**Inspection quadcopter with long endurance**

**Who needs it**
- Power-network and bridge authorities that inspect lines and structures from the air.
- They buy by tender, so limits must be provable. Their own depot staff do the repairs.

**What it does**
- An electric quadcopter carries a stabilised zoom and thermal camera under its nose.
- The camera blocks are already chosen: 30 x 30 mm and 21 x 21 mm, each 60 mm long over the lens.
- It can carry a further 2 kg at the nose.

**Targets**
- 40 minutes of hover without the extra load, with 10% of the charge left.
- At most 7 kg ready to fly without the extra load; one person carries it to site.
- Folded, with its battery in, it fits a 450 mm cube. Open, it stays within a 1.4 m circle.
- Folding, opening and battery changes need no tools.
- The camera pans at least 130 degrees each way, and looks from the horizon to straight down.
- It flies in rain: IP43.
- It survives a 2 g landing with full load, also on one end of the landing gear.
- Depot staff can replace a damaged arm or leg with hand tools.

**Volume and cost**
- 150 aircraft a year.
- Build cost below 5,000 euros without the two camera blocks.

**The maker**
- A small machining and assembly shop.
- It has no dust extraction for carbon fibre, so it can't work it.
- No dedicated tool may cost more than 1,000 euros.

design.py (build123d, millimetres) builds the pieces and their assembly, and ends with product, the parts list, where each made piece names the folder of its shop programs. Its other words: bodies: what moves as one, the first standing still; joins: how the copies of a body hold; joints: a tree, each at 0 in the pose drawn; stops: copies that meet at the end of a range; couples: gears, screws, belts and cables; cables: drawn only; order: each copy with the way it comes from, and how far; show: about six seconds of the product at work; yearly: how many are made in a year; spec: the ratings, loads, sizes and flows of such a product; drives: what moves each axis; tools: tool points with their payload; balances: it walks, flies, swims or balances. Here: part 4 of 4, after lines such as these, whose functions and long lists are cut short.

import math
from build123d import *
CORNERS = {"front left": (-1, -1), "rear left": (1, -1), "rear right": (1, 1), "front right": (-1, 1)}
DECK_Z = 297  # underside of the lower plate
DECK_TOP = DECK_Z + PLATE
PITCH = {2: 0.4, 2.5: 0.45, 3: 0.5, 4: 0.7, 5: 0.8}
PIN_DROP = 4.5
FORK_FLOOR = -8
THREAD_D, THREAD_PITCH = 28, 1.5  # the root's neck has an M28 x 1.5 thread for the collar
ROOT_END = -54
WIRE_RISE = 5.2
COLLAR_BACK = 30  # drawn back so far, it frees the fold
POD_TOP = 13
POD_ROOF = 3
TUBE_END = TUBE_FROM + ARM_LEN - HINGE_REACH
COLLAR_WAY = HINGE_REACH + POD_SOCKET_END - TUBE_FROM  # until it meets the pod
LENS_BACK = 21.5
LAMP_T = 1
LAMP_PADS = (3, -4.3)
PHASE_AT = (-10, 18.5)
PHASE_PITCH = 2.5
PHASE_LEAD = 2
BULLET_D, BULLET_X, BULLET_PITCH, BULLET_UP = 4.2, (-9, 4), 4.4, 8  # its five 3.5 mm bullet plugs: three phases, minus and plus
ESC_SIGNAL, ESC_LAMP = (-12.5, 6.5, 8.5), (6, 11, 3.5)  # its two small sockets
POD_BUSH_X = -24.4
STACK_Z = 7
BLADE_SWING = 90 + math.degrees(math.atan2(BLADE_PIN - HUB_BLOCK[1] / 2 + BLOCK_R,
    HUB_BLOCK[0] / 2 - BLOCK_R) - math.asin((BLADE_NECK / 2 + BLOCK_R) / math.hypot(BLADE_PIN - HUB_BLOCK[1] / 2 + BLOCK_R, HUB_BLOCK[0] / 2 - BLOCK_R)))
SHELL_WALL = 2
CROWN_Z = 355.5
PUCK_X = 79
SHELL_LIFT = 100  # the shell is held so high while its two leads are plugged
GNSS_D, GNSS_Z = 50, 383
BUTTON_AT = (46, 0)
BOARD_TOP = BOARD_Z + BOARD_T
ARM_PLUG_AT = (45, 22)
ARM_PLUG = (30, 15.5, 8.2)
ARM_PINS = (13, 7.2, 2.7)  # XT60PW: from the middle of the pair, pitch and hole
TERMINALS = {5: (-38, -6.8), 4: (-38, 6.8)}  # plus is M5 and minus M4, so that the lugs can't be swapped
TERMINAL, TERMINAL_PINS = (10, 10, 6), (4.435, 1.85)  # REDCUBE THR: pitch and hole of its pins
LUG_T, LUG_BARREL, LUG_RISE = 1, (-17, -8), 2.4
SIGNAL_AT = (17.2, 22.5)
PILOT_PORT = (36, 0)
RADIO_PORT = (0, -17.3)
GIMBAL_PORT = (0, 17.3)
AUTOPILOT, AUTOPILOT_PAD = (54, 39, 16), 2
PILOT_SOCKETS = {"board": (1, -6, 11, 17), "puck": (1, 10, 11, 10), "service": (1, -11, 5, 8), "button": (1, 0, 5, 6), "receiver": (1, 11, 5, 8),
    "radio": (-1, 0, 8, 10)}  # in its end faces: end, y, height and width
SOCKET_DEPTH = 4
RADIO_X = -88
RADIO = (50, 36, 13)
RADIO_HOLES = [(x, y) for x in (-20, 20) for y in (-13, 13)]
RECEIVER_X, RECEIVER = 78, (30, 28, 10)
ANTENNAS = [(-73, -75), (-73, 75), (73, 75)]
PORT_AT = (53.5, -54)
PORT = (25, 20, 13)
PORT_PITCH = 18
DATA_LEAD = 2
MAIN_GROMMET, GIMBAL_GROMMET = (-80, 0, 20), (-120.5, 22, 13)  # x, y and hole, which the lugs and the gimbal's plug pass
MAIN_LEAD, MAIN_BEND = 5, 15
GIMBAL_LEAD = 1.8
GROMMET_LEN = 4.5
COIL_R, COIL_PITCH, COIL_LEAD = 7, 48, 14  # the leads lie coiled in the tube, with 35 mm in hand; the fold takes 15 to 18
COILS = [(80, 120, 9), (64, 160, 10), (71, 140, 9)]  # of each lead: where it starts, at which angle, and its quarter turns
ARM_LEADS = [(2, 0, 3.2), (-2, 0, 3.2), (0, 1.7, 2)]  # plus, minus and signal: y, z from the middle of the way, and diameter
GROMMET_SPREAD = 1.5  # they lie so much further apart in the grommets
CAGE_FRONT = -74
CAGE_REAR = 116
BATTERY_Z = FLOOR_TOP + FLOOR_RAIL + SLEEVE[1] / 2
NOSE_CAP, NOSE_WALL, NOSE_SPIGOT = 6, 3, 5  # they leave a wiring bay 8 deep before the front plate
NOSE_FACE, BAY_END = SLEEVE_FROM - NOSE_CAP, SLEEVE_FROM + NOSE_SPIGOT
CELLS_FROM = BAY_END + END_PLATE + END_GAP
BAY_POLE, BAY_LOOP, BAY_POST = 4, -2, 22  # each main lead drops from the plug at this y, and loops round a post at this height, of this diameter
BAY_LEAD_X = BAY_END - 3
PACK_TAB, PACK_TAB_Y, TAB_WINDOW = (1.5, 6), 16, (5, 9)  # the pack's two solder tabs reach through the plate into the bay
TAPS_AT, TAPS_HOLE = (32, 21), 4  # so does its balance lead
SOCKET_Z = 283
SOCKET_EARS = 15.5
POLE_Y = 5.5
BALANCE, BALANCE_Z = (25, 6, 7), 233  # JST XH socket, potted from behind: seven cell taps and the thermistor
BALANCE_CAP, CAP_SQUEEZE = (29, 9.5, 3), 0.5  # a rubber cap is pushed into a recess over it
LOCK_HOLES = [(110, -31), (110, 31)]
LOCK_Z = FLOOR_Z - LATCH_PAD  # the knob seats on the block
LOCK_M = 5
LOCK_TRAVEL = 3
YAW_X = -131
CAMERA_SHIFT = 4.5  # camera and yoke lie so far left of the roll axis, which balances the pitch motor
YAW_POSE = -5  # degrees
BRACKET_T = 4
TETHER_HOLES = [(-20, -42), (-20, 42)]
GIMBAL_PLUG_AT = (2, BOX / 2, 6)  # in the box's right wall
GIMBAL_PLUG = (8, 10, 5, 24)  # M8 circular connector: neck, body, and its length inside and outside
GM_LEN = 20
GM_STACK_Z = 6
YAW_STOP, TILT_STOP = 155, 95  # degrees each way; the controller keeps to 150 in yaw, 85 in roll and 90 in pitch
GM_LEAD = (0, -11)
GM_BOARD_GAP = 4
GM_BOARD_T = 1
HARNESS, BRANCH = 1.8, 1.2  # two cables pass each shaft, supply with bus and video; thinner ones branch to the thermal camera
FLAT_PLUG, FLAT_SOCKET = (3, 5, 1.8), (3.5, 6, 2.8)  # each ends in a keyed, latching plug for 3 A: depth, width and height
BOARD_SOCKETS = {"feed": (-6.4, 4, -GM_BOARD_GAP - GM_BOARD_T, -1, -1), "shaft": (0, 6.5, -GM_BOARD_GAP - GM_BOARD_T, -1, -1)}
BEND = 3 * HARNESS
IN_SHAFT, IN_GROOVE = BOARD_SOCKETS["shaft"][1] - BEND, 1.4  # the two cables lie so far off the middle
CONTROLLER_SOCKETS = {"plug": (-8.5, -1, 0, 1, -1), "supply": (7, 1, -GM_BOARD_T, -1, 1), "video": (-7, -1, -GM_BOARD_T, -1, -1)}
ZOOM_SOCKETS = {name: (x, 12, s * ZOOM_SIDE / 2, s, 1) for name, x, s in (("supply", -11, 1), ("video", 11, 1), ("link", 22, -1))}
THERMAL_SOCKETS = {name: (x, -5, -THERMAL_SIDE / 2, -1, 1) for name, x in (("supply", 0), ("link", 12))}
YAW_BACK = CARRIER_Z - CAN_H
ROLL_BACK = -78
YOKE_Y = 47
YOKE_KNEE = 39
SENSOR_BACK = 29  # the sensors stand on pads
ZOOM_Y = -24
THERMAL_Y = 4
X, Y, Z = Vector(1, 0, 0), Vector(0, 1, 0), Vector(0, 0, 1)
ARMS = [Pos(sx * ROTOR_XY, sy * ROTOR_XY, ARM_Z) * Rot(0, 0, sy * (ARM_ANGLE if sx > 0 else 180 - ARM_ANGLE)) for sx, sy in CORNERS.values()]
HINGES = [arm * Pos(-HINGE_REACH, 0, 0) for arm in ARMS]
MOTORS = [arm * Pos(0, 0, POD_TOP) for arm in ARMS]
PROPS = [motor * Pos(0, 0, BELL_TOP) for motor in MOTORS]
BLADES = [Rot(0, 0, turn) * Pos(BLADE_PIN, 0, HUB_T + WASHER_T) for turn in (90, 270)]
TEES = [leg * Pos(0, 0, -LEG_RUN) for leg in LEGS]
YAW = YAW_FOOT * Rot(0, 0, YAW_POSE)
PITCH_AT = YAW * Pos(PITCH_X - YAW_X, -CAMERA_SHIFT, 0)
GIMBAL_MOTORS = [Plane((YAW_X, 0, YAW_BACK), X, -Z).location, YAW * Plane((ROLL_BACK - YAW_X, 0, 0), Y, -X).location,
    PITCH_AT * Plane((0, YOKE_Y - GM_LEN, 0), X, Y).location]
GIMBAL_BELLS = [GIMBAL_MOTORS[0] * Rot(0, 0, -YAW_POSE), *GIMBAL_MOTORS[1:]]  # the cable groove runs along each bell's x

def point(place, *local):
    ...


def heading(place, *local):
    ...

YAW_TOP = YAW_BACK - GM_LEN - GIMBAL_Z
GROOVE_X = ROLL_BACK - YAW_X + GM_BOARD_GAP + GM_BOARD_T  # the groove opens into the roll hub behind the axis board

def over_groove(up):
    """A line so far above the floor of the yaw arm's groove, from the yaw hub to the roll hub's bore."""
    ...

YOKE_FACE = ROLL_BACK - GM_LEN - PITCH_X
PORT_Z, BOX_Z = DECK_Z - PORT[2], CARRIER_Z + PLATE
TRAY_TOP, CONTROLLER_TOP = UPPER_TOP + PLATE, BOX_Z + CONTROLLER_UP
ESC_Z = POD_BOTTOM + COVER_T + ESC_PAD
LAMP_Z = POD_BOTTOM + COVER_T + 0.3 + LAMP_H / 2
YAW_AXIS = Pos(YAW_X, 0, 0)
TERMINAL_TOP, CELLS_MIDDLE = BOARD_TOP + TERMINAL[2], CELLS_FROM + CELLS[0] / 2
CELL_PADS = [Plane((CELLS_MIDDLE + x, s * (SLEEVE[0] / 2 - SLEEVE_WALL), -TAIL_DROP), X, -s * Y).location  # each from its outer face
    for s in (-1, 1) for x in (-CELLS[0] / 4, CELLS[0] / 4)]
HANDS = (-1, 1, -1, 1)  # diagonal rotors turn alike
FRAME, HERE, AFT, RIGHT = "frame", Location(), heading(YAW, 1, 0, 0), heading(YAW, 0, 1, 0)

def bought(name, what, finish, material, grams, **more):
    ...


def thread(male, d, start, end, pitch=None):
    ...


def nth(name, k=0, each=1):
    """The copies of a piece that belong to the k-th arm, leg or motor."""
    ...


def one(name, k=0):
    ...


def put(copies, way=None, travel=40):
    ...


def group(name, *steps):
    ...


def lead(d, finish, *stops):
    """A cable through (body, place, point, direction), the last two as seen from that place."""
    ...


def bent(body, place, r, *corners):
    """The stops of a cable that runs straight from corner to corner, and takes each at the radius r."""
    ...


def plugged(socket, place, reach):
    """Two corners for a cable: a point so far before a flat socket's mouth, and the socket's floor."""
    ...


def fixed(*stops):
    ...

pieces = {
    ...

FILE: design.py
    **bought("Thermal pad", "self-adhesive thermal pad 34 x 22 x 0.5", "grey rubber", "silicone", 1),
    **bought("Controller pad", "self-adhesive thermal pad 10 x 10 x 1.5, 3 W/mK", "grey rubber", "silicone", 0.4),
    **bought("Vent membrane", "self-adhesive vent 10 mm, ePTFE membrane on a polyester carrier, IP67", "white plastic", "PET", 0.03),
    **bought("Cell pack", "lithium polymer battery 6S 22.2 V 16 Ah 15C with 150 A fuse, protection board and thermistor", "aluminium", "aluminium", 1950),
    **bought("Battery plug", "battery blade plug 120 A", "#d9a516 plastic", "PA6", 9),
    **bought("Balance socket", "balance socket JST XH, 9 poles", "#e8e2cc plastic", "PA6", 1),
    **bought("Battery socket", "anti-spark battery blade socket 120 A with brass inserts", "#d9a516 plastic", "PA6", 11,
        threads=[thread(False, 2.5, (0, s * SOCKET_EARS, 0), (-5, s * SOCKET_EARS, 0)) for s in (-1, 1)]),
    **bought("Gimbal plug", "sealed circular connector pair M8, 8 poles, 30 V 1.5 A each", "black plastic", "PA6", 7),
    **bought("Arm plug", "keyed connector pair XT60PW, 30 A, 60 A peak", "#d9a516 plastic", "PA6", 7),
    **bought("Plus terminal", "board screw terminal M5, 85 A continuous", "tin", "brass", 5, threads=[thread(False, 5, (0, 0, TERMINAL[2]), (0, 0, 0.3))]),
    **bought("Minus terminal", "board screw terminal M4, 85 A continuous", "tin", "brass", 5, threads=[thread(False, 4, (0, 0, TERMINAL[2]), (0, 0, 0.3))]),

    **bought("Plus lug", "crimp ring lug M5 for 6 mm2", "tin", "copper", 2),
    **bought("Minus lug", "crimp ring lug M4 for 6 mm2", "tin", "copper", 2),
    **bought("Arming button", "sealed push button 7 mm, 24 V 0.5 A", "black plastic", "PA6", 3, threads=[thread(True, 7, (0, 0, -SHELL_WALL), (0, 0, 3), 0.75)]),
    **bought("Button nut", "panel nut M7 x 0.75", "blackened steel", "steel", 0.5, threads=[thread(False, 7, (0, 0, 0), (0, 0, 1.8), 0.75)]),
    **bought("Board spacer", "nylon spacer 3.2 x 6 x 4", "white plastic", "PA6", 0.1),
    **bought("Autopilot", "autopilot with two inertial sensors and barometer, 5 V 2.5 W", "#3b3e44 plastic", "aluminium", 45),
    **bought("Autopilot pad", "self-adhesive damping foam 44 x 32 x 2", "grey rubber", "foam", 1),
    **bought("Radio", "fan-cooled video and data radio 2.4 and 5.8 GHz, 12 V 6 W", "aluminium", "aluminium", 52,
        threads=[thread(False, 2.5, (x, y, RADIO[2]), (x, y, RADIO[2] - 6)) for x, y in RADIO_HOLES]),
    **bought("Control receiver", "radio control receiver 2.4 GHz, 5 V 0.5 W", "black plastic", "ABS", 12),
    **bought("Satellite receiver", "GNSS receiver with patch antenna and compass, 5 V 0.6 W", "green plastic", "FR4", 24),
    **bought("Antenna", "whip antenna 2.4 and 5.8 GHz with SMA bulkhead", "#1b1b1d plastic", "ABS", 20, threads=[thread(True, 6.35, (0, 0, 0), (0, 0, 7), 0.706)]),
    **bought("Antenna nut", "SMA nut 1/4-36", "brass", "brass", 0.5, threads=[thread(False, 6.35, (0, 0, 0), (0, 0, 2), 0.706)]),
    **bought("Service port", "USB-C panel socket module with brass inserts", "#111111 plastic", "ABS", 7,
        threads=[thread(False, 3, (s * PORT_PITCH / 2, 0, PORT[2]), (s * PORT_PITCH / 2, 0, PORT[2] - 6)) for s in (-1, 1)]),
    **bought("Main grommet", "split two-way cable grommet for a 20 mm hole", "black rubber", "rubber EPDM", 0.8),
    **bought("Gimbal grommet", "split two-way cable grommet for a 13 mm hole", "black rubber", "rubber EPDM", 0.7),
    **bought("Port grommet", "split cable grommet for a 10 mm hole", "black rubber", "rubber EPDM", 0.3),
    **bought("Puck grommet", "split cable grommet for a 12 mm hole", "black rubber", "rubber EPDM", 0.6),
    **bought("Root grommet", "split three-way cable grommet for a 16 mm hole", "black rubber", "rubber EPDM", 1),
    **bought("Pod bush", "split three-way cable grommet for a 16 mm hole", "black rubber", "rubber EPDM", 1),
    **bought("Phase sleeve", "split three-way cable grommet for a 10 x 5 slot", "black rubber", "silicone", 0.2),
    **bought("Shaft seal", "split two-way cable grommet for a 6 mm bore", "black rubber", "rubber EPDM", 0.1),
    **bought("Lead sleeve", "insulating sleeve 2.5 x 1.7", "black rubber", "silicone", 0.02),
    **bought("Damper", "silicone gimbal damping ball 14 mm", "#e8e2cc rubber", "silicone", 1.8),
    **bought("Gimbal controller", "gimbal controller board with CAN, video bridge and 12 V 3 A regulator, 25 V 1.5 W", "green plastic", "FR4", 6),
    **bought("Axis board", "gimbal motor driver board 12 V 1.5 A, with magnetic angle encoder and 5 V 0.5 A regulator", "green plastic", "FR4", 3),
    **bought("Zoom camera", "10x zoom camera block 1080p with inertial sensor, 12 V 2.5 W", "#3b3e44 plastic", "aluminium", 85,
        threads=[thread(False, 2, (SENSOR_BACK, 0, z), (SENSOR_BACK - 5, 0, z)) for z in (-7, 7)]),
    **bought("Thermal camera", "thermal camera core 640 x 480 with lens, 5 V 1 W", "#3b3e44 plastic", "aluminium", 42,
        threads=[thread(False, 2, (SENSOR_BACK, 0, z), (SENSOR_BACK - 5, 0, z)) for z in (-7, 7)]),
    **bought("Zoom window", "coated glass window 27 x 2", "clear", "glass", 2.9),
    **bought("Thermal window", "germanium window 19 x 2", "#2c2438 plastic", "glass", 3),
}

bodies, joins, joints, stops, couples, drives, order, cables = {FRAME: ["Lower plate-1"]}, [], [], [], [], [], [], []


def motor_steps(k, place, bell, names):
    """Builds one outrunner: the bearings are pressed in from the back by their outer rings; stator and bell slide on from the front."""
    base, stator, bearing, spacer, magnets, shaft, shim, spring, clip = names
    front, ring = heading(place, 0, 0, 1), lambda i: [one(f"{bearing} {side}", 2 * k + i) for side in ("outer", "inner")]
    joins.extend([[one(stator, k), one(base, k), "glue"], [one(magnets, k), bell, "glue"], [one(shaft, k), bell, "press"]])
    joins.extend([copy, one(base, k), "press"] for copy in nth(f"{bearing} outer", k, 2))
    still = [one(name, k) for name in (base, stator, spacer)] + nth(f"{bearing} outer", k, 2)
    turning = [bell] + [one(name, k) for name in (magnets, shaft, shim, spring, clip)] + nth(f"{bearing} inner", k, 2)
    steps = [put(one(base, k)), put(ring(1), -front), put(one(spacer, k), -front), put(ring(0), -front), put(one(stator, k), front), put(one(shim, k), front),
             put(one(spring, k), front), group(f"{bell} set", put(bell), put(one(magnets, k), -front), put(one(shaft, k), front)), put(f"@{bell} set", front)]
    return still, turning, steps


for k, (corner, (sx, sy)) in enumerate(CORNERS.items()):
    arm, hinge = ARMS[k], HINGES[k]
    out, across = heading(arm, 1, 0, 0), heading(arm, 0, 1, 0)
    lens = ("Red lens-1", "Green lens-1", "Green lens-2", "Red lens-2")[k]
    blades = nth("Clockwise blade" if HANDS[k] < 0 else "Anticlockwise blade", k // 2, 2)
    limb, rotor, lock, fold = (f"{corner} {part}" for part in ("arm", "rotor", "collar", "fold"))
    still, turning, steps = motor_steps(k, MOTORS[k], one("Motor bell", k),
        ("Motor base", "Stator", "Rotor bearing", "Motor spacer", "Magnet ring", "Motor shaft", "Motor shim", "Motor spring", "Motor clip"))
    bodies[limb] = [one(name, k) for name in ("Knuckle", "Hinge bush", "Ferrule", "Arm tube", "Cross pin", "Pod", "Key pin", "Pod bush", "Phase sleeve",
        "Pod cover", "Thermal pad", "Speed controller", "Lamp board")] + [lens, *still, *nth("Motor screw", k, 4),
        *[copy for name in ("Hinge ring", "Pinch screw", "Cover screw") for copy in nth(name, k, 2)]]
    bodies[lock] = nth("Lock collar", k)
    bodies[rotor] = [*turning, one("Propeller hub", k), one("Propeller strap", k),
        *[copy for name in ("Hub screw", "Blade screw", "Blade bush", "Blade washer", "Friction ring") for copy in nth(name, k, 2)]]
    joins += [[one(a, k), one(b, k), how] for a, b, how in (("Hinge pin", "Hinge root", "press"), ("Hinge bush", "Knuckle", "press"), ("Arm tube", "Knuckle", "glue"),
        ("Ferrule", "Arm tube", "glue"), ("Key pin", "Pod", "press"), ("Cross pin", "Knuckle", "press"), ("Pod", "Arm tube", "clamp"),
        ("Root grommet", "Hinge root", "press"), ("Pod bush", "Pod", "press"), ("Phase sleeve", "Pod", "press"), ("Thermal pad", "Pod cover", "glue"),
        ("Speed controller", "Thermal pad", "glue"))]
    joins += [[lens, one("Pod", k), "glue"], [one("Lamp board", k), lens, "glue"], [one("Arm plug", k), "Power board-1", "solder"]]
    joints += [
        {"name": fold, "type": "hinge", "on": FRAME, "moves": limb, "at": point(hinge, 0, 0, -PIN_DROP), "axis": across, "range": [0, 90],
            "holds_by": [one("Lock collar", k), one("Hinge root", k)],
         "after": {f"{lock}.turn": 360 * COLLAR_BACK / THREAD_PITCH, f"{corner} blade 1": 90, f"{corner} blade 2": -90}},
        {"name": lock, "type": "turn-slide", "on": limb, "moves": lock, "at": hinge.position, "axis": out,
            "range": {"turn": [0, 360 * COLLAR_WAY / THREAD_PITCH], "slide": [0, COLLAR_WAY]}},
        {"name": rotor, "type": "hinge", "on": limb, "moves": rotor, "at": MOTORS[k].position, "axis": Z * HANDS[k]}]
    couples.append({"follows": f"{lock}.slide", "drive": f"{lock}.turn", "ratio": THREAD_PITCH / 360, "between": [one("Lock collar", k), one("Hinge root", k)]})
    stops += [{"joint": fold, "at": angle, "between": [one("Knuckle", k), one("Hinge root", k)]} for angle in (0, 90)]
    stops += [{"joint": f"{lock}.slide", "at": way, "between": [one("Lock collar", k), one(name, k)]} for way, name in ((0, "Knuckle"), (COLLAR_WAY, "Pod"))]
    for i, blade_copy in enumerate(blades):
        name = f"{corner} blade {i + 1}"
        bodies[name] = [blade_copy]
        joints.append({"name": name, "type": "hinge", "on": rotor, "moves": name, "at": (PROPS[k] * BLADES[i]).position, "axis": Z,
            "range": [-round(BLADE_SWING, 1), round(BLADE_SWING, 1)], "holds_by": [one("Friction ring", 2 * k + i), blade_copy]})
    drives.append({"joint": rotor, "by": [one("Stator", k), one("Magnet ring", k)], "rated": 0.82, "peak": 0.9, "speed": 36000})  # 0.028 N m per ampere
    order += [
        group(f"{corner} motor", *steps, put(one("Motor clip", k), -out)),
        group(f"{corner} lamp", put(lens), put(one("Lamp board", k), -out)),
        group(f"{corner} cover", put(one("Pod cover", k)), put(one("Thermal pad", k), Z), put(one("Speed controller", k), Z)),
        group(f"{corner} pod", put(one("Pod", k)), put(one("Key pin", k), -Z), put(f"@{corner} motor", Z), put(nth("Motor screw", k, 4), -Z),
            put(one("Phase sleeve", k), -Z), put(f"@{corner} lamp", -Z)),
        group(f"{corner} root", put(one("Hinge root", k)), put(one("Neck seal", k), out), put(one("Collar ring", k), out)),
        # The harness is threaded from the root, bullet plugs first, before the split grommets go in; the cover is plugged up 40 mm under the pod, and closed last
        group(limb, put(one("Knuckle", k)), put(one("Hinge bush", k), across), put(one("Hinge ring", 2 * k), -across), put(one("Hinge ring", 2 * k + 1), across),
            put(one("Arm tube", k), out, 50), put(one("Ferrule", k), out, 230), put(one("Cross pin", k), across),
            put(f"@{corner} root", -out), put(one("Hinge pin", k), across), put(one("Lock collar", k), out, 260), put(f"@{corner} pod", out, 50),
            put(nth("Pinch screw", k, 2), -across), put(one("Root grommet", k), -out), {"put": [one("Pod bush", k)], "path": [list(out * 12), list(-Z * 30)]},
            put(f"@{corner} cover", -Z), put(nth("Cover screw", k, 2), -Z))]

BELLS = ("Yaw bell-1", "Gimbal bell-1", "Gimbal bell-2")
gimbal_parts = [motor_steps(k, GIMBAL_BELLS[k], bell, ("Gimbal mount", "Gimbal stator", "Gimbal bearing", "Gimbal spacer", "Gimbal magnet ring", "Gimbal shaft",
    "Gimbal shim", "Gimbal spring", "Gimbal clip")) for k, bell in enumerate(BELLS)]
for k, (name, (still, turning, steps)) in enumerate(zip(("yaw", "roll", "pitch"), gimbal_parts)):
    back = heading(GIMBAL_MOTORS[k], 0, 0, -1)
    still += [one("Axis board", k), one("Lead sleeve", k), *nth("Encoder screw", k, 2)]
    turning += [one("Clip shim", k), one("Encoder magnet", k)]
    joins += [[one("Encoder magnet", k), one("Gimbal shaft", k), "glue"], [one("Lead sleeve", k), one("Gimbal mount", k), "glue"]]
    order.append(group(f"{name} motor", *steps, put(one("Clip shim", k), back), put(one("Gimbal clip", k), back),
        put([one("Encoder magnet", k), one("Lead sleeve", k)], back), put(one("Axis board", k), back), put(nth("Encoder screw", k, 2), back)))
    drives.append({"joint": f"gimbal {name}", "by": [one("Gimbal stator", k), one("Gimbal magnet ring", k)][::-1 if name == "pitch" else 1], "rated": 0.05, "peak": 0.1,
        "speed": 180})  # 0.11 N m per ampere
bodies["yaw arm"] = ["Yaw arm-1", "Roll cover-1", "Groove strip-1", *gimbal_parts[0][1], *gimbal_parts[1][0], *nth("Bell screw", 0, 3), *nth("Roll screw", 0, 3)]
bodies["yoke"] = ["Yoke-1", "Pitch pin-1", "Pin insert-1", "Idler bearing inner-1", *gimbal_parts[1][1], *gimbal_parts[2][1], *nth("Yoke screw", 0, 6),
    *nth("Yoke sleeve", 0, 6), *nth("Shaft seal", 0, 2)]
bodies["camera"] = ["Camera case-1", "Camera lid-1", "Idler bearing outer-1", "Zoom camera-1", "Thermal camera-1", "Zoom window-1", "Thermal window-1",
    "Camera gasket-1", "Clamp ring-1", *gimbal_parts[2][0], *nth("Pitch screw", 0, 3), *nth("Camera screw", 0, 3), *nth("Sensor screw", 0, 4)]
joints += [
    {"name": "gimbal yaw", "type": "hinge", "on": FRAME, "moves": "yaw arm", "at": YAW.position, "axis": Z, "range": [-YAW_STOP - YAW_POSE, YAW_STOP - YAW_POSE]},
    {"name": "gimbal roll", "type": "hinge", "on": "yaw arm", "moves": "yoke", "at": YAW.position, "axis": AFT, "range": [-TILT_STOP, TILT_STOP]},
    {"name": "gimbal pitch", "type": "hinge", "on": "yoke", "moves": "camera", "at": PITCH_AT.position, "axis": RIGHT, "range": [-TILT_STOP, TILT_STOP]}]
stops += [{"joint": joint["name"], "at": angle, "between": [BELLS[k], one("Gimbal mount", k)]} for k, joint in enumerate(joints[-3:]) for angle in joint["range"]]

LOCKS = {f"battery lock {k + 1}": 360 * LOCK_TRAVEL / PITCH[LOCK_M] for k in range(len(LOCK_HOLES))}
CELL_FOAM = ["Cell bed-1", "Swell pad-1", *nth("Cell pad", 0, len(CELL_PADS)), *nth("End pad", 0, 2)]
bodies["battery"] = ["Battery sleeve-1", "Battery nose-1", "Battery tail-1", "Cell pack-1", "Battery plug-1", "Balance socket-1", *CELL_FOAM, *nth("Plug screw", 0, 2),
    *nth("Lock bush", 0, 2), *nth("End plate", 0, 2), "Balance cap-1", "Vent membrane-1"]
for k, ((lock, free), (x, y)) in enumerate(zip(LOCKS.items(), LOCK_HOLES)):
    bodies[lock] = [one(name, k) for name in ("Thumb screw", "Lock ring", "Lock clip")]
    joints.append({"name": lock, "type": "screw", "on": FRAME, "moves": lock, "at": [x, y, LOCK_Z], "axis": -Z, "pitch": PITCH[LOCK_M], "range": [0, free]})
    stops += [{"joint": lock, "at": angle, "between": [one(name, k), "Latch block-1"]} for angle, name in ((0, "Thumb screw"), (free, "Lock clip"))]
    joins.append([one("Lock bush", k), "Battery tail-1", "glue"])
joints.append({"name": "battery", "type": "slide", "on": FRAME, "moves": "battery", "at": [CAGE_REAR, 0, BATTERY_Z], "axis": X, "range": [0, CAGE_REAR - CAGE_FRONT + 10],
    "after": LOCKS, "comes_out": True, "holds_by": ["Thumb screw-1", "Lock bush-1"]})
stops.append({"joint": "battery", "at": 0, "between": ["Battery tail-1", "Cage side-1"]})

# Control receiver, autopilot, gaskets and pads are held by adhesive tape, and peel off
joins += [[a + "-1", b + "-1", how] for a, b, how in (
    ("Puck cap", "Puck base", "glue"), ("Satellite receiver", "Puck base", "glue"),
    ("Plus terminal", "Power board", "solder"), ("Minus terminal", "Power board", "solder"),
    ("Autopilot pad", "Autopilot tray", "glue"), ("Autopilot", "Autopilot pad", "glue"), ("Control receiver", "Upper plate", "glue"),
    ("Shell gasket", "Lower plate", "glue"), ("Air duct", "Lower plate", "glue"), ("Outlet grille", "Lower plate", "glue"),
    ("Port grommet", "Lower plate", "press"), ("Puck grommet", "Shell", "press"), ("Controller pad", "Control box", "glue"),
    ("Vent membrane", "Battery nose", "glue"), ("Balance cap", "Battery nose", "press"),
    ("Battery nose", "Battery sleeve", "glue"), ("Battery tail", "Battery sleeve", "glue"), ("Balance socket", "Battery nose", "glue"),
    ("Groove strip", "Yaw arm", "press"), ("Pin insert", "Yoke", "press"), ("Idler bearing outer", "Camera lid", "glue"), ("Camera gasket", "Camera lid", "glue"),
    ("Zoom window", "Camera case", "glue"), ("Thermal window", "Camera case", "glue"))]
joins += [[one(a, i), one(b, i // 2), how] for a, b, how in (("Bumper", "Skid", "press"), ("Leg plug", "Leg tube", "glue")) for i in range(4)]
joins += [[pad, "Cell pack-1", "glue"] for pad in CELL_FOAM]
joins += [["End plate-1", "End pad-1", "glue"], ["End plate-1", "Battery nose-1", "glue"], ["End plate-2", "Battery tail-1", "glue"]]
joins += [[copy, plate, "glue"] for name, plate in (("Floor rail", "Cage floor-1"), ("Roof rail", "Lower plate-1")) for copy in nth(name, 0, 2)]
joins += [[copy, "Yoke-1", "glue"] for copy in nth("Yoke sleeve", 0, 6)]
joins += [[one("Shaft seal", k), one("Gimbal shaft", k + 1), "press"] for k in range(2)]
joins += [[a + "-1", b + "-1", "glue"] for a, b in (  # bedded in sealant
    ("Puck base", "Shell"), ("Gimbal plug", "Control box"), ("Control box", "Damper carrier"), ("Battery plug", "Battery nose"))]

order += [
    group("puck", put("Puck base-1"), put("Satellite receiver-1", Z), put("Puck cap-1", Z)),
    group("shell", put("Shell-1"), put("Arming button-1", -Z), put("Button nut-1", Z), put("@puck", Z), put(nth("Puck screw", 0, 3), -Z, 80),
        put("Puck grommet-1", -Z, 80)),
    group("power board", put("Power board-1"), put([*nth("Arm plug", 0, 4), "Plus terminal-1", "Minus terminal-1"], Z)),
    group("upper deck", put("Upper plate-1"), put(["Radio-1", "Control receiver-1"], -Z), put(nth("Radio screw", 0, 4), Z)),
    group("autopilot", put("Autopilot tray-1"), put("Autopilot pad-1", Z), put("Autopilot-1", Z)),
    group("bulkhead", put("Bulkhead-1"), put("Battery socket-1", -X), put(nth("Socket screw", 0, 2), X)),
    *[group(lock, put(one("Thumb screw", k)), put(one("Lock ring", k), Z)) for k, lock in enumerate(LOCKS)],
    group("latch", put("Latch block-1"), *[put(f"@{lock}", -Z) for lock in LOCKS], put(nth("Lock clip", 0, 2), -X)),
    group("cage floor", put("Cage floor-1"), put("@latch", -Z), put(nth("Latch screw", 0, 4), Z), put(nth("Floor rail", 0, 2), Z)),
    group("battery nose", put("Battery nose-1"), put(["Battery plug-1", "Balance socket-1", "Vent membrane-1"], -X), put(nth("Plug screw", 0, 2), -X)),
    group("battery tail", put("Battery tail-1"), put(nth("Lock bush", 0, 2), -Z), put("End plate-2", -X)),
    group("cells", put("Cell pack-1"), put("Cell bed-1", -Z), put("Swell pad-1", Z), *[put(one("Cell pad", k), heading(p, 0, 0, -1)) for k, p in enumerate(CELL_PADS)],
        put("End pad-1", -X), put("End pad-2", X), put("End plate-1", -X)),
    # The pack's leads are soldered to plug and socket with the nose 40 mm off; they are looped into its bay as it is closed
    group("battery", put("Battery sleeve-1"), put("@battery tail", X), put("@cells", -X, 220), put("@battery nose", -X), put("Balance cap-1", -X)),
    group("bracket", put("Nose bracket-1"), put(nth("Gimbal post", 0, 4) + nth("Tether screw", 0, 2), -Z), put(nth("Bracket screw", 0, 4), Z)),
    group("camera lid", put("Camera lid-1"), put(["Idler bearing outer-1", "Idler bearing inner-1"], -RIGHT), put("Camera gasket-1", RIGHT)),
    group("camera", put("Camera case-1"), put("@pitch motor", RIGHT), put("Clamp ring-1", -RIGHT, 80), put(nth("Pitch screw", 0, 3), -RIGHT, 80),
        put(["Zoom window-1", "Thermal window-1"], -AFT), put("Thermal camera-1", -RIGHT, 70), put("Zoom camera-1", -RIGHT), put(nth("Sensor screw", 0, 4), AFT),
        put("@camera lid", -RIGHT), put(nth("Camera screw", 0, 2), Z), put("Camera screw-3", -Z), put("Shaft seal-2", RIGHT)),
    group("yoke", put("Yoke-1"), put("Pin insert-1", -RIGHT), put(nth("Yoke sleeve", 0, 3), -AFT, 70), put(nth("Yoke sleeve", 1, 3), RIGHT)),
    group("control box", put("Control box-1"), put("Controller pad-1", -Z), put("Gimbal plug-1", Y), put("Gimbal controller-1", -Z),
        put(nth("Controller screw", 0, 2), -Z)),
    # The harness is made up with its plugs. It is drawn through each shaft, plug after plug, before that motor is screwed on, and laid into the open grooves;
    # the split seals are laid round it and pushed into the roll and pitch shafts before the yoke covers their mouths
    group("gimbal", put("Yaw arm-1"), put("@yaw motor", Z), put(nth("Bell screw", 0, 3), -Z), put("@roll motor", -AFT), put("Groove strip-1", AFT, 60),
        put("Roll cover-1", AFT), put(nth("Roll screw", 0, 3), AFT), put("Shaft seal-1", -AFT), put("@yoke", -AFT), put(nth("Yoke screw", 0, 3), -AFT),
        put("@camera", -AFT, 80), put(nth("Yoke screw", 1, 3), RIGHT), put("Pitch pin-1", -RIGHT)),
    group("dampers", put("Damper cradle-1"), put(nth("Damper", 0, 4), Z), put("Damper carrier-1", Z)),
    # The control box is plugged up 30 mm over the carrier, and the slack coils into the can
    group("payload", put("@gimbal"), put("Yaw can-1", Z), put("@dampers", Z), put("@control box", Z), put(nth("Yaw screw", 0, 3), Z)),
    put("Lower plate-1"),
    put(["Air duct-1", "Outlet grille-1"], Z), put(nth("Roof rail", 0, 2), -Z),
    put(nth("Antenna", 0, 3), -Z), put(nth("Antenna nut", 0, 3), Z),
    put("Service port-1", -Z), put("Port grommet-1", Z), put("@bracket", -Z), put(nth("Deck screw", 0, 2) + nth("Nose screw", 0, 4), Z),
    put(nth("Leg rib", 0, 4), Z), put(nth("Leg socket", 0, 2), -Z), put(nth("Leg screw", 0, 8), -Z),
    put(nth("Frame post", 0, 6), Z), put(nth("Post screw", 0, 6), -Z),
    put(nth("Board spacer", 0, 4), Z), put("@power board", Z), put(nth("Board screw", 0, 4), -Z), put(nth("Board nut", 0, 4), Z),
    put("Shell gasket-1", Z),
    put(nth("Cage post", 0, 6), -Z), put(nth("Post screw", 1, 6), Z),
    *[step for k, corner in enumerate(CORNERS) for step in (put(f"@{corner} arm", Z, 60), put(nth("Root screw", k, 4), -Z))],
    put(nth("Cage side", 0, 2), -Z, 90), put("@bulkhead", -Z, 90), put("@cage floor", -Z), put(nth("Post screw", 2, 6), -Z),
    # The battery socket comes with its leads and lugs, and the gimbal's lead with its plugs; they pass the plate before the split grommets go in
    put(["Main grommet-1", "Gimbal grommet-1", "Plus lug-1", "Minus lug-1"], Z), put(["Plus screw-1", "Minus screw-1"], Z),
    put("@upper deck", Z), put(nth("Root screw", 1, 16) + nth("Rib screw", 0, 4), Z), put("@autopilot", Z), put(nth("Tray screw", 0, 4), Z),
    # The leads of button and puck are plugged with the shell held up, and their loops are laid on the upper plate
    put("@shell", Z, SHELL_LIFT), put(nth("Shell washer", 0, 6), Z), put(nth("Shell screw", 0, 6), Z),
    put("@payload", -Z, 60), put(nth("Cradle screw", 0, 4), -Z)]
for k, foot in enumerate(TEES):
    along, outward, down = heading(foot, 1, 0, 0), heading(foot, 0, 1, 0), heading(foot, 0, 0, -1)
    order += [group(f"leg tube {k + 1}", put(one("Leg tube", k)), put(one("Leg plug", 2 * k), -down), put(one("Leg plug", 2 * k + 1), down)),
              group(f"leg {k + 1}", put(one("Tee", k)), put(one("Skid", k), along, 200), put(one("Skid screw", k), down), put(one("Bumper", 2 * k), -along),
                    put(one("Bumper", 2 * k + 1), along), put(f"@leg tube {k + 1}", -down), put(one("Leg bolt", 2 * k + 1), outward),
                    put(one("Leg nut", 2 * k + 1), -outward)),
              put(f"@leg {k + 1}", down), put(one("Leg bolt", 2 * k), along), put(one("Leg nut", 2 * k), -along, 12)]
for k, corner in enumerate(CORNERS):
    order += [put(one("Propeller hub", k), Z), put(nth("Blade bush", k, 2), Z), put(nth("Blade washer", k, 2), Z),
        put(bodies[f"{corner} blade 1"] + bodies[f"{corner} blade 2"], Z), put(nth("Friction ring", k, 2), Z),
        put(one("Propeller strap", k), Z), put(nth("Hub screw", k, 2) + nth("Blade screw", k, 2), Z)]
order.append(put("@battery", X, 240))  # with both thumb screws run back to their clips

# Supply rails
#   22.2 V (25.2 V full), 33 A in hover, 51 A laden, 85 A held by the autopilot's limiter, 120 A for seconds:
#       cell pack with its fuse > battery plug and socket > two 10 AWG leads > ring lugs and screw terminals > shunt on the power board
#   22.2 V, 29 A rated and 32 A peak each: power board > arm plug > 14 AWG pair through hinge and tube > speed controller > three phase leads > stator
#   22.2 V, 1.7 A peak: 3 A fuse on the power board > gimbal plug > controller, whose regulator gives 12 V to three axis boards and the zoom camera
#   5 V, 0.2 A: regulator on the pitch axis board > thermal camera
#   12 V, 2 A: regulator on the power board > radio with its fan, and the four lamps by the signal cables
#   5 V, 1 A, twice: regulators on the power board > autopilot > satellite receiver, control receiver, service port
# Signals
#   rotors: autopilot > power board > signal cable (throttle, lamp supply, returns) > speed controller; no brakes, no encoders
#   gimbal: controller > supply and bus, 4 cores, from board to board through the hollow shafts > three axis boards (encoder and driver) > stators
#   video: thermal camera > link > zoom camera > two micro-coaxial lines in one sheath, through the three shafts > controller
#   battery: cell taps and thermistor > balance socket > charger
#   stop: the arming button and the control receiver's kill command cut all four throttles; pulling the battery cuts the supply
RED, DARK, GREY = "red rubber", "black rubber", "grey rubber"
POLES, PACK = ((-1, RED), (1, DARK)), Pos(0, 0, BATTERY_Z)
PLUG_Z, RADIO_END, RECEIVER_END = BOARD_TOP + ARM_PLUG[2] / 2, RADIO_X + RADIO[0] / 2, RECEIVER_X - RECEIVER[0] / 2
BULLET_Z, LOOP_Z = ESC_Z + BULLET_UP, POD_TOP - POD_ROOF - 3  # the service loops lie over the speed controller
POD_LOOPS = [[((-11.5, -11, 1), (1, -1.2, 0.1)), ((2, -17.6, 2), X), ((17.5, -4, 0), Y), ((BULLET_X[1], 2 * BULLET_PITCH, BULLET_Z), -X)],
    [((-10, -5.5, 3.8), (1, -1.5, 0.3)), ((4, -14.3, 4.3), X), ((14, -5, 1.5), (0, 1, -0.2)), ((BULLET_X[1], BULLET_PITCH, BULLET_Z), -X)]]


def pilot_socket(name, side=0):
    """The last two points of a cable that plugs into the autopilot."""
    end, y, z, _ = PILOT_SOCKETS[name]
    return [((end * x, y + side, TRAY_TOP + AUTOPILOT_PAD + z), -end * X) for x in (AUTOPILOT[0] / 2, AUTOPILOT[0] / 2 - SOCKET_DEPTH)]


for (s, colour), (x, lug_y) in zip(POLES, TERMINALS.values()):
    y, main_z = s * POLE_Y, TERMINAL_TOP + LUG_RISE
    inner, outer, low, high = BAY_POLE, BAY_POLE + 2 * MAIN_BEND, BAY_LOOP - MAIN_BEND, BAY_LOOP + MAIN_BEND
    loop = [(inner, SOCKET_Z - BATTERY_Z - MAIN_LEAD / 2), (inner, low), (outer, low), (outer, high), (PACK_TAB_Y, high)]
    cables += [lead(MAIN_LEAD, colour, *bent("battery", PACK, MAIN_BEND, *[(BAY_LEAD_X, s * a, b) for a, b in loop])),
               lead(MAIN_LEAD, colour, *fixed(((MAIN_GROMMET[0], y, SOCKET_Z + 6), Z), ((MAIN_GROMMET[0], y, main_z - MAIN_BEND), Z),
                   ((MAIN_GROMMET[0] + MAIN_BEND, (y + lug_y) / 2, main_z), X), ((x + LUG_BARREL[0], lug_y, main_z), X))),
               lead(0.8, "steel", *[(FRAME, YAW_AXIS, p, way) for p, way in (((-24, s * 25.7, BOX_Z), Z), ((-19, s * 33, BOX_Z + 8), (0.2, s * 0.7, 1)),
                   ((TETHER_HOLES[0][0], s * 39.5, DECK_Z - BRACKET_T), Z))])]
TAPS_X, TAPS_Z, BAY_FLOOR = NOSE_FACE + BALANCE_CAP[2] + BALANCE[2] - 1.2, BALANCE_Z - BATTERY_Z, NOSE_FACE + NOSE_WALL + 1.2
cables.append(lead(DATA_LEAD, GREY, *bent("battery", PACK, 3 * DATA_LEAD, (TAPS_X, BALANCE[0] / 2, TAPS_Z), (TAPS_X, 16, TAPS_Z), (BAY_FLOOR, 24, TAPS_Z),
    (BAY_FLOOR, TAPS_AT[0], TAPS_Z), (BAY_FLOOR, *TAPS_AT), (CELLS_FROM, *TAPS_AT))))
for k, (corner, (sx, sy)) in enumerate(CORNERS.items()):
    arm, hinge, limb = ARMS[k], HINGES[k], f"{corner} arm"
    in_pod = lambda *stops: [(limb, arm, p, way) for p, way in stops]

    def through_arm(core):
        """From the root's grommet over the saddle, round the coil, and through the pod's grommet."""
        (y, z, _), (start, angle, quarters) = ARM_LEADS[core], COILS[core]
        wide, high = y * GROMMET_SPREAD, z * GROMMET_SPREAD
        coil = [(start + i * COIL_PITCH / 4, math.radians(angle + 90 * i)) for i in range(quarters + 1)]
        return [*[(FRAME, hinge, (x, wide, high), X) for x in (ROOT_END - 1, ROOT_END + GROMMET_LEN)], (FRAME, hinge, (FORK_FLOOR - 6, y, z + WIRE_RISE - 0.5), X),
                *[(limb, hinge, (x, y, z + WIRE_RISE), X) for x in (0, start - COIL_LEAD)],
                *[(limb, hinge, (x, COIL_R * math.cos(a), COIL_R * math.sin(a)), (COIL_PITCH / 2 / math.pi / COIL_R, -math.sin(a), math.cos(a))) for x, a in coil],
                *in_pod(*[((x, -wide, high), X) for x in (TUBE_END - 12, POD_BUSH_X + 1)])]

    for core, ((s, colour), loop) in enumerate(zip(POLES, POD_LOOPS)):
        plug = (sx * (ARM_PLUG_AT[0] + ARM_PLUG[0] / 2), sy * ARM_PLUG_AT[1] - s * sx * ARM_PINS[1] / 2, PLUG_Z)
        cables.append(lead(ARM_LEADS[core][2], colour, *fixed((plug, sx * X)), *through_arm(core), *in_pod(*loop)))
        z, (x, y, up) = LAMP_Z + LAMP_PADS[1], ESC_LAMP
        cables.append(lead(1, colour, *in_pod(((LENS_BACK - LAMP_T, s * LAMP_PADS[0], z), -X), ((18.3, 8 + s, z + 1 + s), Y), ((11, 17, z + 1 + s), -X),
            ((-12, 18, z + 1 + s), -X), ((-15, 15.5, z + 1 + s), -Y), ((-11, 14, z + 1.5 + s), X), ((x - 3 + s, 14, ESC_Z + up), X), ((x + s, y - 1, ESC_Z + up), -Y))))
    x, y, up = ESC_SIGNAL
    cables.append(lead(ARM_LEADS[2][2], GREY, *fixed(((sx * SIGNAL_AT[0], sy * SIGNAL_AT[1], BOARD_TOP), Z),
        ((sx * (SIGNAL_AT[0] + 14), sy * SIGNAL_AT[1], BOARD_TOP + 13), sx * X), ((sx * 58, sy * 27, BOARD_TOP + 13), (sx, sy * 0.6, 0))), *through_arm(2),
        *in_pod(((-14, -9, LOOP_Z), (1, -1.5, 0)), ((0, -16, LOOP_Z), X), ((10, -5, LOOP_Z), Y), ((0, y, LOOP_Z), -X), ((x + 6, y, LOOP_Z), -X),
            ((x, y, ESC_Z + up), -Z))))
    for i, colour in enumerate((RED, "yellow rubber", DARK)):
        x, y = PHASE_AT[0] + (1 - i) * PHASE_PITCH, PHASE_AT[1]
        cables.append(lead(PHASE_LEAD, colour, *in_pod(((x, y, POD_TOP + STACK_Z - 2.7), -Z), ((x, y, POD_TOP - POD_ROOF), -Z),
            ((x + 6, y - 2 + i / 2, 4 - i), (1, -0.3, 0)), ((8, 12 + 2 * i, 4.5), (1, -0.6, 0)),
            ((13 + 2.2 * i, 5 - i, 4.5), -Y), ((BULLET_X[1], -i * BULLET_PITCH, BULLET_Z), -X))))
for x, y in ANTENNAS:
    sx, sy, end = math.copysign(1, x), math.copysign(1, y), RADIO_END if x < 0 else RECEIVER_END
    cables.append(lead(1.8, DARK, *fixed(((x, y, DECK_Z + 7), Z), ((sx * 66, sy * 70.5, 315), (-sx, -sy * 0.7, 0.7)), ((sx * 53, sy * 55, 323), (-sx * 0.5, -sy, 0.2)),
        ((sx * 48, sy * 26, 325), -sy * Y), ((end, sy * 11, 324), sx * X))))
cables += [
    lead(2.6, GREY, *fixed(((*PILOT_PORT, BOARD_TOP), Z), ((PILOT_PORT[0], -5.5, 336), Z), *pilot_socket("board"))),
    # Under the shell the puck's lead has 180 mm and the button's 165, so that both are plugged with the shell 100 mm up
    lead(DATA_LEAD, GREY, *bent(FRAME, HERE, 8, (PUCK_X, 0, GNSS_Z - 1.6), (PUCK_X, 0, 346), (58, 0, 346), (58, -30, 340), (93, -30, 340), (93, 10, 346),
        pilot_socket("puck")[1][0])),
    lead(1.5, GREY, *bent(FRAME, HERE, 6, (BUTTON_AT[0] + 3, 0, CROWN_Z - 17), (92, 0, CROWN_Z - 17), (92, 34, 335), (39, 34, 340), (39, 0, 340),
        pilot_socket("button")[1][0])),
    lead(2, GREY, *fixed(((RADIO_END, 0, 325), X), ((-45, 0, 332), (1, 0, 0.9)), *pilot_socket("radio"))),
    lead(2, RED, *fixed(((*RADIO_PORT, BOARD_TOP), Z), ((-18, -12, 324), (-1, 0.3, 0)), ((RADIO_END, -5, 325), -X))),
    *[lead(1.5, colour, *fixed(((RECEIVER_END, 5 + s, 323), -X), ((45, 9 + s, 330), (-1, 0.1, 0.8)), *pilot_socket("receiver", s))) for s, colour in POLES],
    lead(DATA_LEAD, GREY, *fixed(((*PORT_AT, DECK_Z), Z), ((*PORT_AT, 309), Z), ((46, -38, 323), (-0.3, 1, 0.3)), ((41, -17, 331), (-0.4, 0.6, 0.8)), *pilot_socket("service"))),
    # The gimbal's lead hangs in a loop, so that it is plugged before the gimbal is raised
    *[lead(GIMBAL_LEAD, colour, *fixed(((GIMBAL_PORT[0] - s, GIMBAL_PORT[1], BOARD_TOP), Z), ((-14, 17 + s, 321), -X), ((-66, y + s, 320), -X), ((x + 9, y + s, 309), -X),
        ((x, y + s, DECK_TOP + 1), -Z), ((x, y + s, DECK_Z - 1.2), -Z), ((x + s, y + 8, 289), Y), ((x + 3 + s, 52, 289), (0.3, 1, 0)),
        ((plug_x + 6, 64 + s, 284), (-1, 0, -0.5)), ((plug_x - s, 54, plug_z), -Y), ((plug_x - s, GIMBAL_PLUG_AT[1] + GIMBAL_PLUG[3], plug_z), -Y)))
      for s, colour in POLES for x, y, plug_x, plug_z in [(*GIMBAL_GROMMET[:2], YAW_X + GIMBAL_PLUG_AT[0], BOX_Z + GIMBAL_PLUG_AT[2])]]]

# The gimbal's harness. Each run is given as seen from the yaw axis, the yaw arm or the camera's middle
OVER_BOARD, CONTROLLER = FLAT_SOCKET[2] / 2, Pos(0, 0, CONTROLLER_TOP)
CAN_Z, HUB_X = YAW_BACK + GM_BOARD_GAP + GM_BOARD_T + OVER_BOARD, GROOVE_X + OVER_BOARD
YAW_BOARD, ROLL_BOARD, PITCH_BOARD = (frame.inverse() * motor for frame, motor in zip((YAW_AXIS, YAW, PITCH_AT), GIMBAL_MOTORS))
ZOOM, THERMAL = Pos(0, ZOOM_Y, 0), Pos(0, THERMAL_Y, 0)
FEED, SHAFT = BOARD_SOCKETS["feed"], BOARD_SOCKETS["shaft"]


def down_arm(s, *end):
    """From the yaw shaft along the groove into the roll hub."""
    (_, top), knee, heel, _ = over_groove(OVER_BOARD)
    return bent("yaw arm", YAW, BEND, (0, s * IN_SHAFT, YAW_TOP + 5), (0, s * IN_SHAFT, top), *[(x, s * IN_GROOVE, z) for x, z in (knee, heel)], *end)

def along_yoke(s):
    """From the roll shaft to the pitch shaft."""
    way = [(YOKE_FACE + 6, CAMERA_SHIFT), (YOKE_FACE - 3.4, CAMERA_SHIFT), (YOKE_FACE - 3.4, 22), (YOKE_KNEE + 1.2, YOKE_Y + 3.3), (0, YOKE_Y + 3.3), (0, YOKE_Y - 6)]
    return bent("yoke", PITCH_AT, BEND, *[(x, y, s * IN_SHAFT) for x, y in way])


PIGTAIL = bent(FRAME, YAW_AXIS * CONTROLLER, BEND, (4.5, GIMBAL_PLUG_AT[1] - GIMBAL_PLUG[2], OVER_BOARD), (4.5, 11.5, OVER_BOARD), (10, 3, OVER_BOARD),
    (10, -8, OVER_BOARD), (-0.4, -17, OVER_BOARD), *plugged(CONTROLLER_SOCKETS["plug"], HERE, 2))
cables += [
    *[lead(BRANCH, colour, *[(body, place, p + Z.cross(way) * s * BRANCH / 2, way) for body, place, p, way in PIGTAIL]) for s, colour in POLES],
    # Supply and bus
    lead(HARNESS, RED, *bent(FRAME, YAW_AXIS, BEND, *plugged(FEED, YAW_BOARD, 11)[::-1], (7, 7, CAN_Z + 2), (7, -7, CAN_Z + 6), (-7, -7, CAN_Z + 9), (-7, 7, CAN_Z + 11.5),
        *plugged(CONTROLLER_SOCKETS["supply"], CONTROLLER, 6))),
    lead(HARNESS, RED, *bent(FRAME, YAW_AXIS, BEND, *plugged(SHAFT, YAW_BOARD, BEND)[::-1], (0, -IN_SHAFT, YAW_BACK - 3)),
        *down_arm(-1, (HUB_X, -IN_GROOVE, 11), *plugged(FEED, ROLL_BOARD, 6))),
    lead(HARNESS, RED, *bent("yaw arm", YAW, BEND, *plugged(SHAFT, ROLL_BOARD, BEND)[::-1], (ROLL_BACK - YAW_X - 3, 0, -IN_SHAFT)), *along_yoke(-1),
        *bent("camera", PITCH_AT, BEND, (0, YOKE_Y - GM_LEN + 3, -IN_SHAFT), *plugged(SHAFT, PITCH_BOARD, BEND))),
    # Video. In the camera each lead has a loop, so that the blocks are plugged at the open end
    lead(HARNESS, GREY, *bent(FRAME, YAW_AXIS, BEND, *plugged(CONTROLLER_SOCKETS["video"], CONTROLLER, 6)[::-1], (7, -7, CAN_Z + 11.5), (7, 7, CAN_Z + 9),
            (-8, 7, CAN_Z + 6), (-8, -9, CAN_Z + 4), (4.5, -9, CAN_Z + 4), (0, IN_SHAFT, CAN_Z - 1), (0, IN_SHAFT, YAW_BACK - 3)),
        *down_arm(1, (HUB_X, IN_GROOVE, IN_SHAFT), (ROLL_BACK - YAW_X - 3, 0, IN_SHAFT)), *along_yoke(1),
        *bent("camera", PITCH_AT, BEND, (0, YOKE_Y - GM_LEN + 3, IN_SHAFT), (0, 16.5, IN_SHAFT), (0, 16.5, 13), (0, -4, 13), (26, -4, 13), (26, 17, 15),
            *plugged(ZOOM_SOCKETS["video"], ZOOM, 29))),
    lead(BRANCH, RED, *bent("camera", PITCH_AT, 3 * BRANCH, *plugged(FEED, PITCH_BOARD * Pos(0.7, 0, 0), 17)[::-1], (-5.7, -4, 13), (-27, -4, 13), (-27, 17, 15),
        *plugged(ZOOM_SOCKETS["supply"], ZOOM, 29))),  # 12 V
    lead(BRANCH, RED, *bent("camera", PITCH_AT, 3 * BRANCH, *plugged(FEED, PITCH_BOARD * Pos(-0.7, 0, 0), 10)[::-1], (-20, 18, 6), (-20, 18, -15), (-20, -4, -15),
        (-10, -4, -14), (-10, 14, -12), *plugged(THERMAL_SOCKETS["supply"], THERMAL, 15))),  # 5 V
    lead(BRANCH, GREY, *bent("camera", PITCH_AT, 3 * BRANCH, *plugged(THERMAL_SOCKETS["link"], THERMAL, 19)[::-1], *plugged(ZOOM_SOCKETS["link"], ZOOM, 30)))]
for body, place in zip((FRAME, "yaw arm", "camera"), GIMBAL_MOTORS):  # three phases in one sheath
    cables.append(lead(1.5, RED, (body, place, (*GM_LEAD, -GM_BOARD_GAP), Z), (body, place, (*GM_LEAD, GM_STACK_Z - 1.7), Z)))


def all_four(part, value):
    return {f"{corner} {part}": value for corner in CORNERS}


product = {
    "name": "Long-endurance inspection quadcopter",
    "yearly": 150,
    "pieces": pieces, "bodies": bodies, "joins": joins, "joints": joints, "stops": stops, "couples": couples, "drives": drives, "order": order, "cables": cables,
    "tools": [{"on": "Nose bracket-1", "at": [YAW_X, 0, DECK_Z - BRACKET_T], "payload_kg": 2}],
    "balances": True,
    "show": [
        {"light": True, "seconds": 0.3},
        {"move": {**all_four("rotor", 1080), "gimbal pitch": -45, "gimbal yaw": -80}, "seconds": 1.5, "steady": True},
        {"move": {**all_four("rotor", 2520), "gimbal pitch": -90, "gimbal yaw": 80, "gimbal roll": 30}, "seconds": 2, "steady": True},
        {"move": {**all_four("rotor", 3240), "gimbal pitch": 0, "gimbal yaw": 0, "gimbal roll": 0}, "seconds": 1},
        {"move": {**all_four("blade 1", 90), **all_four("blade 2", -90), **all_four("collar.turn", 360 * COLLAR_BACK / THREAD_PITCH)}, "seconds": 1},
        {"move": all_four("fold", 90), "seconds": 1.5}],
    "spec": {"grams": 6300, "volts": 22.2, "watts": 740, "ip": 43, "loads": [{"joint": "front left fold", "newton_metres": 9.5}]},  # full thrust is 36 N a rotor
}
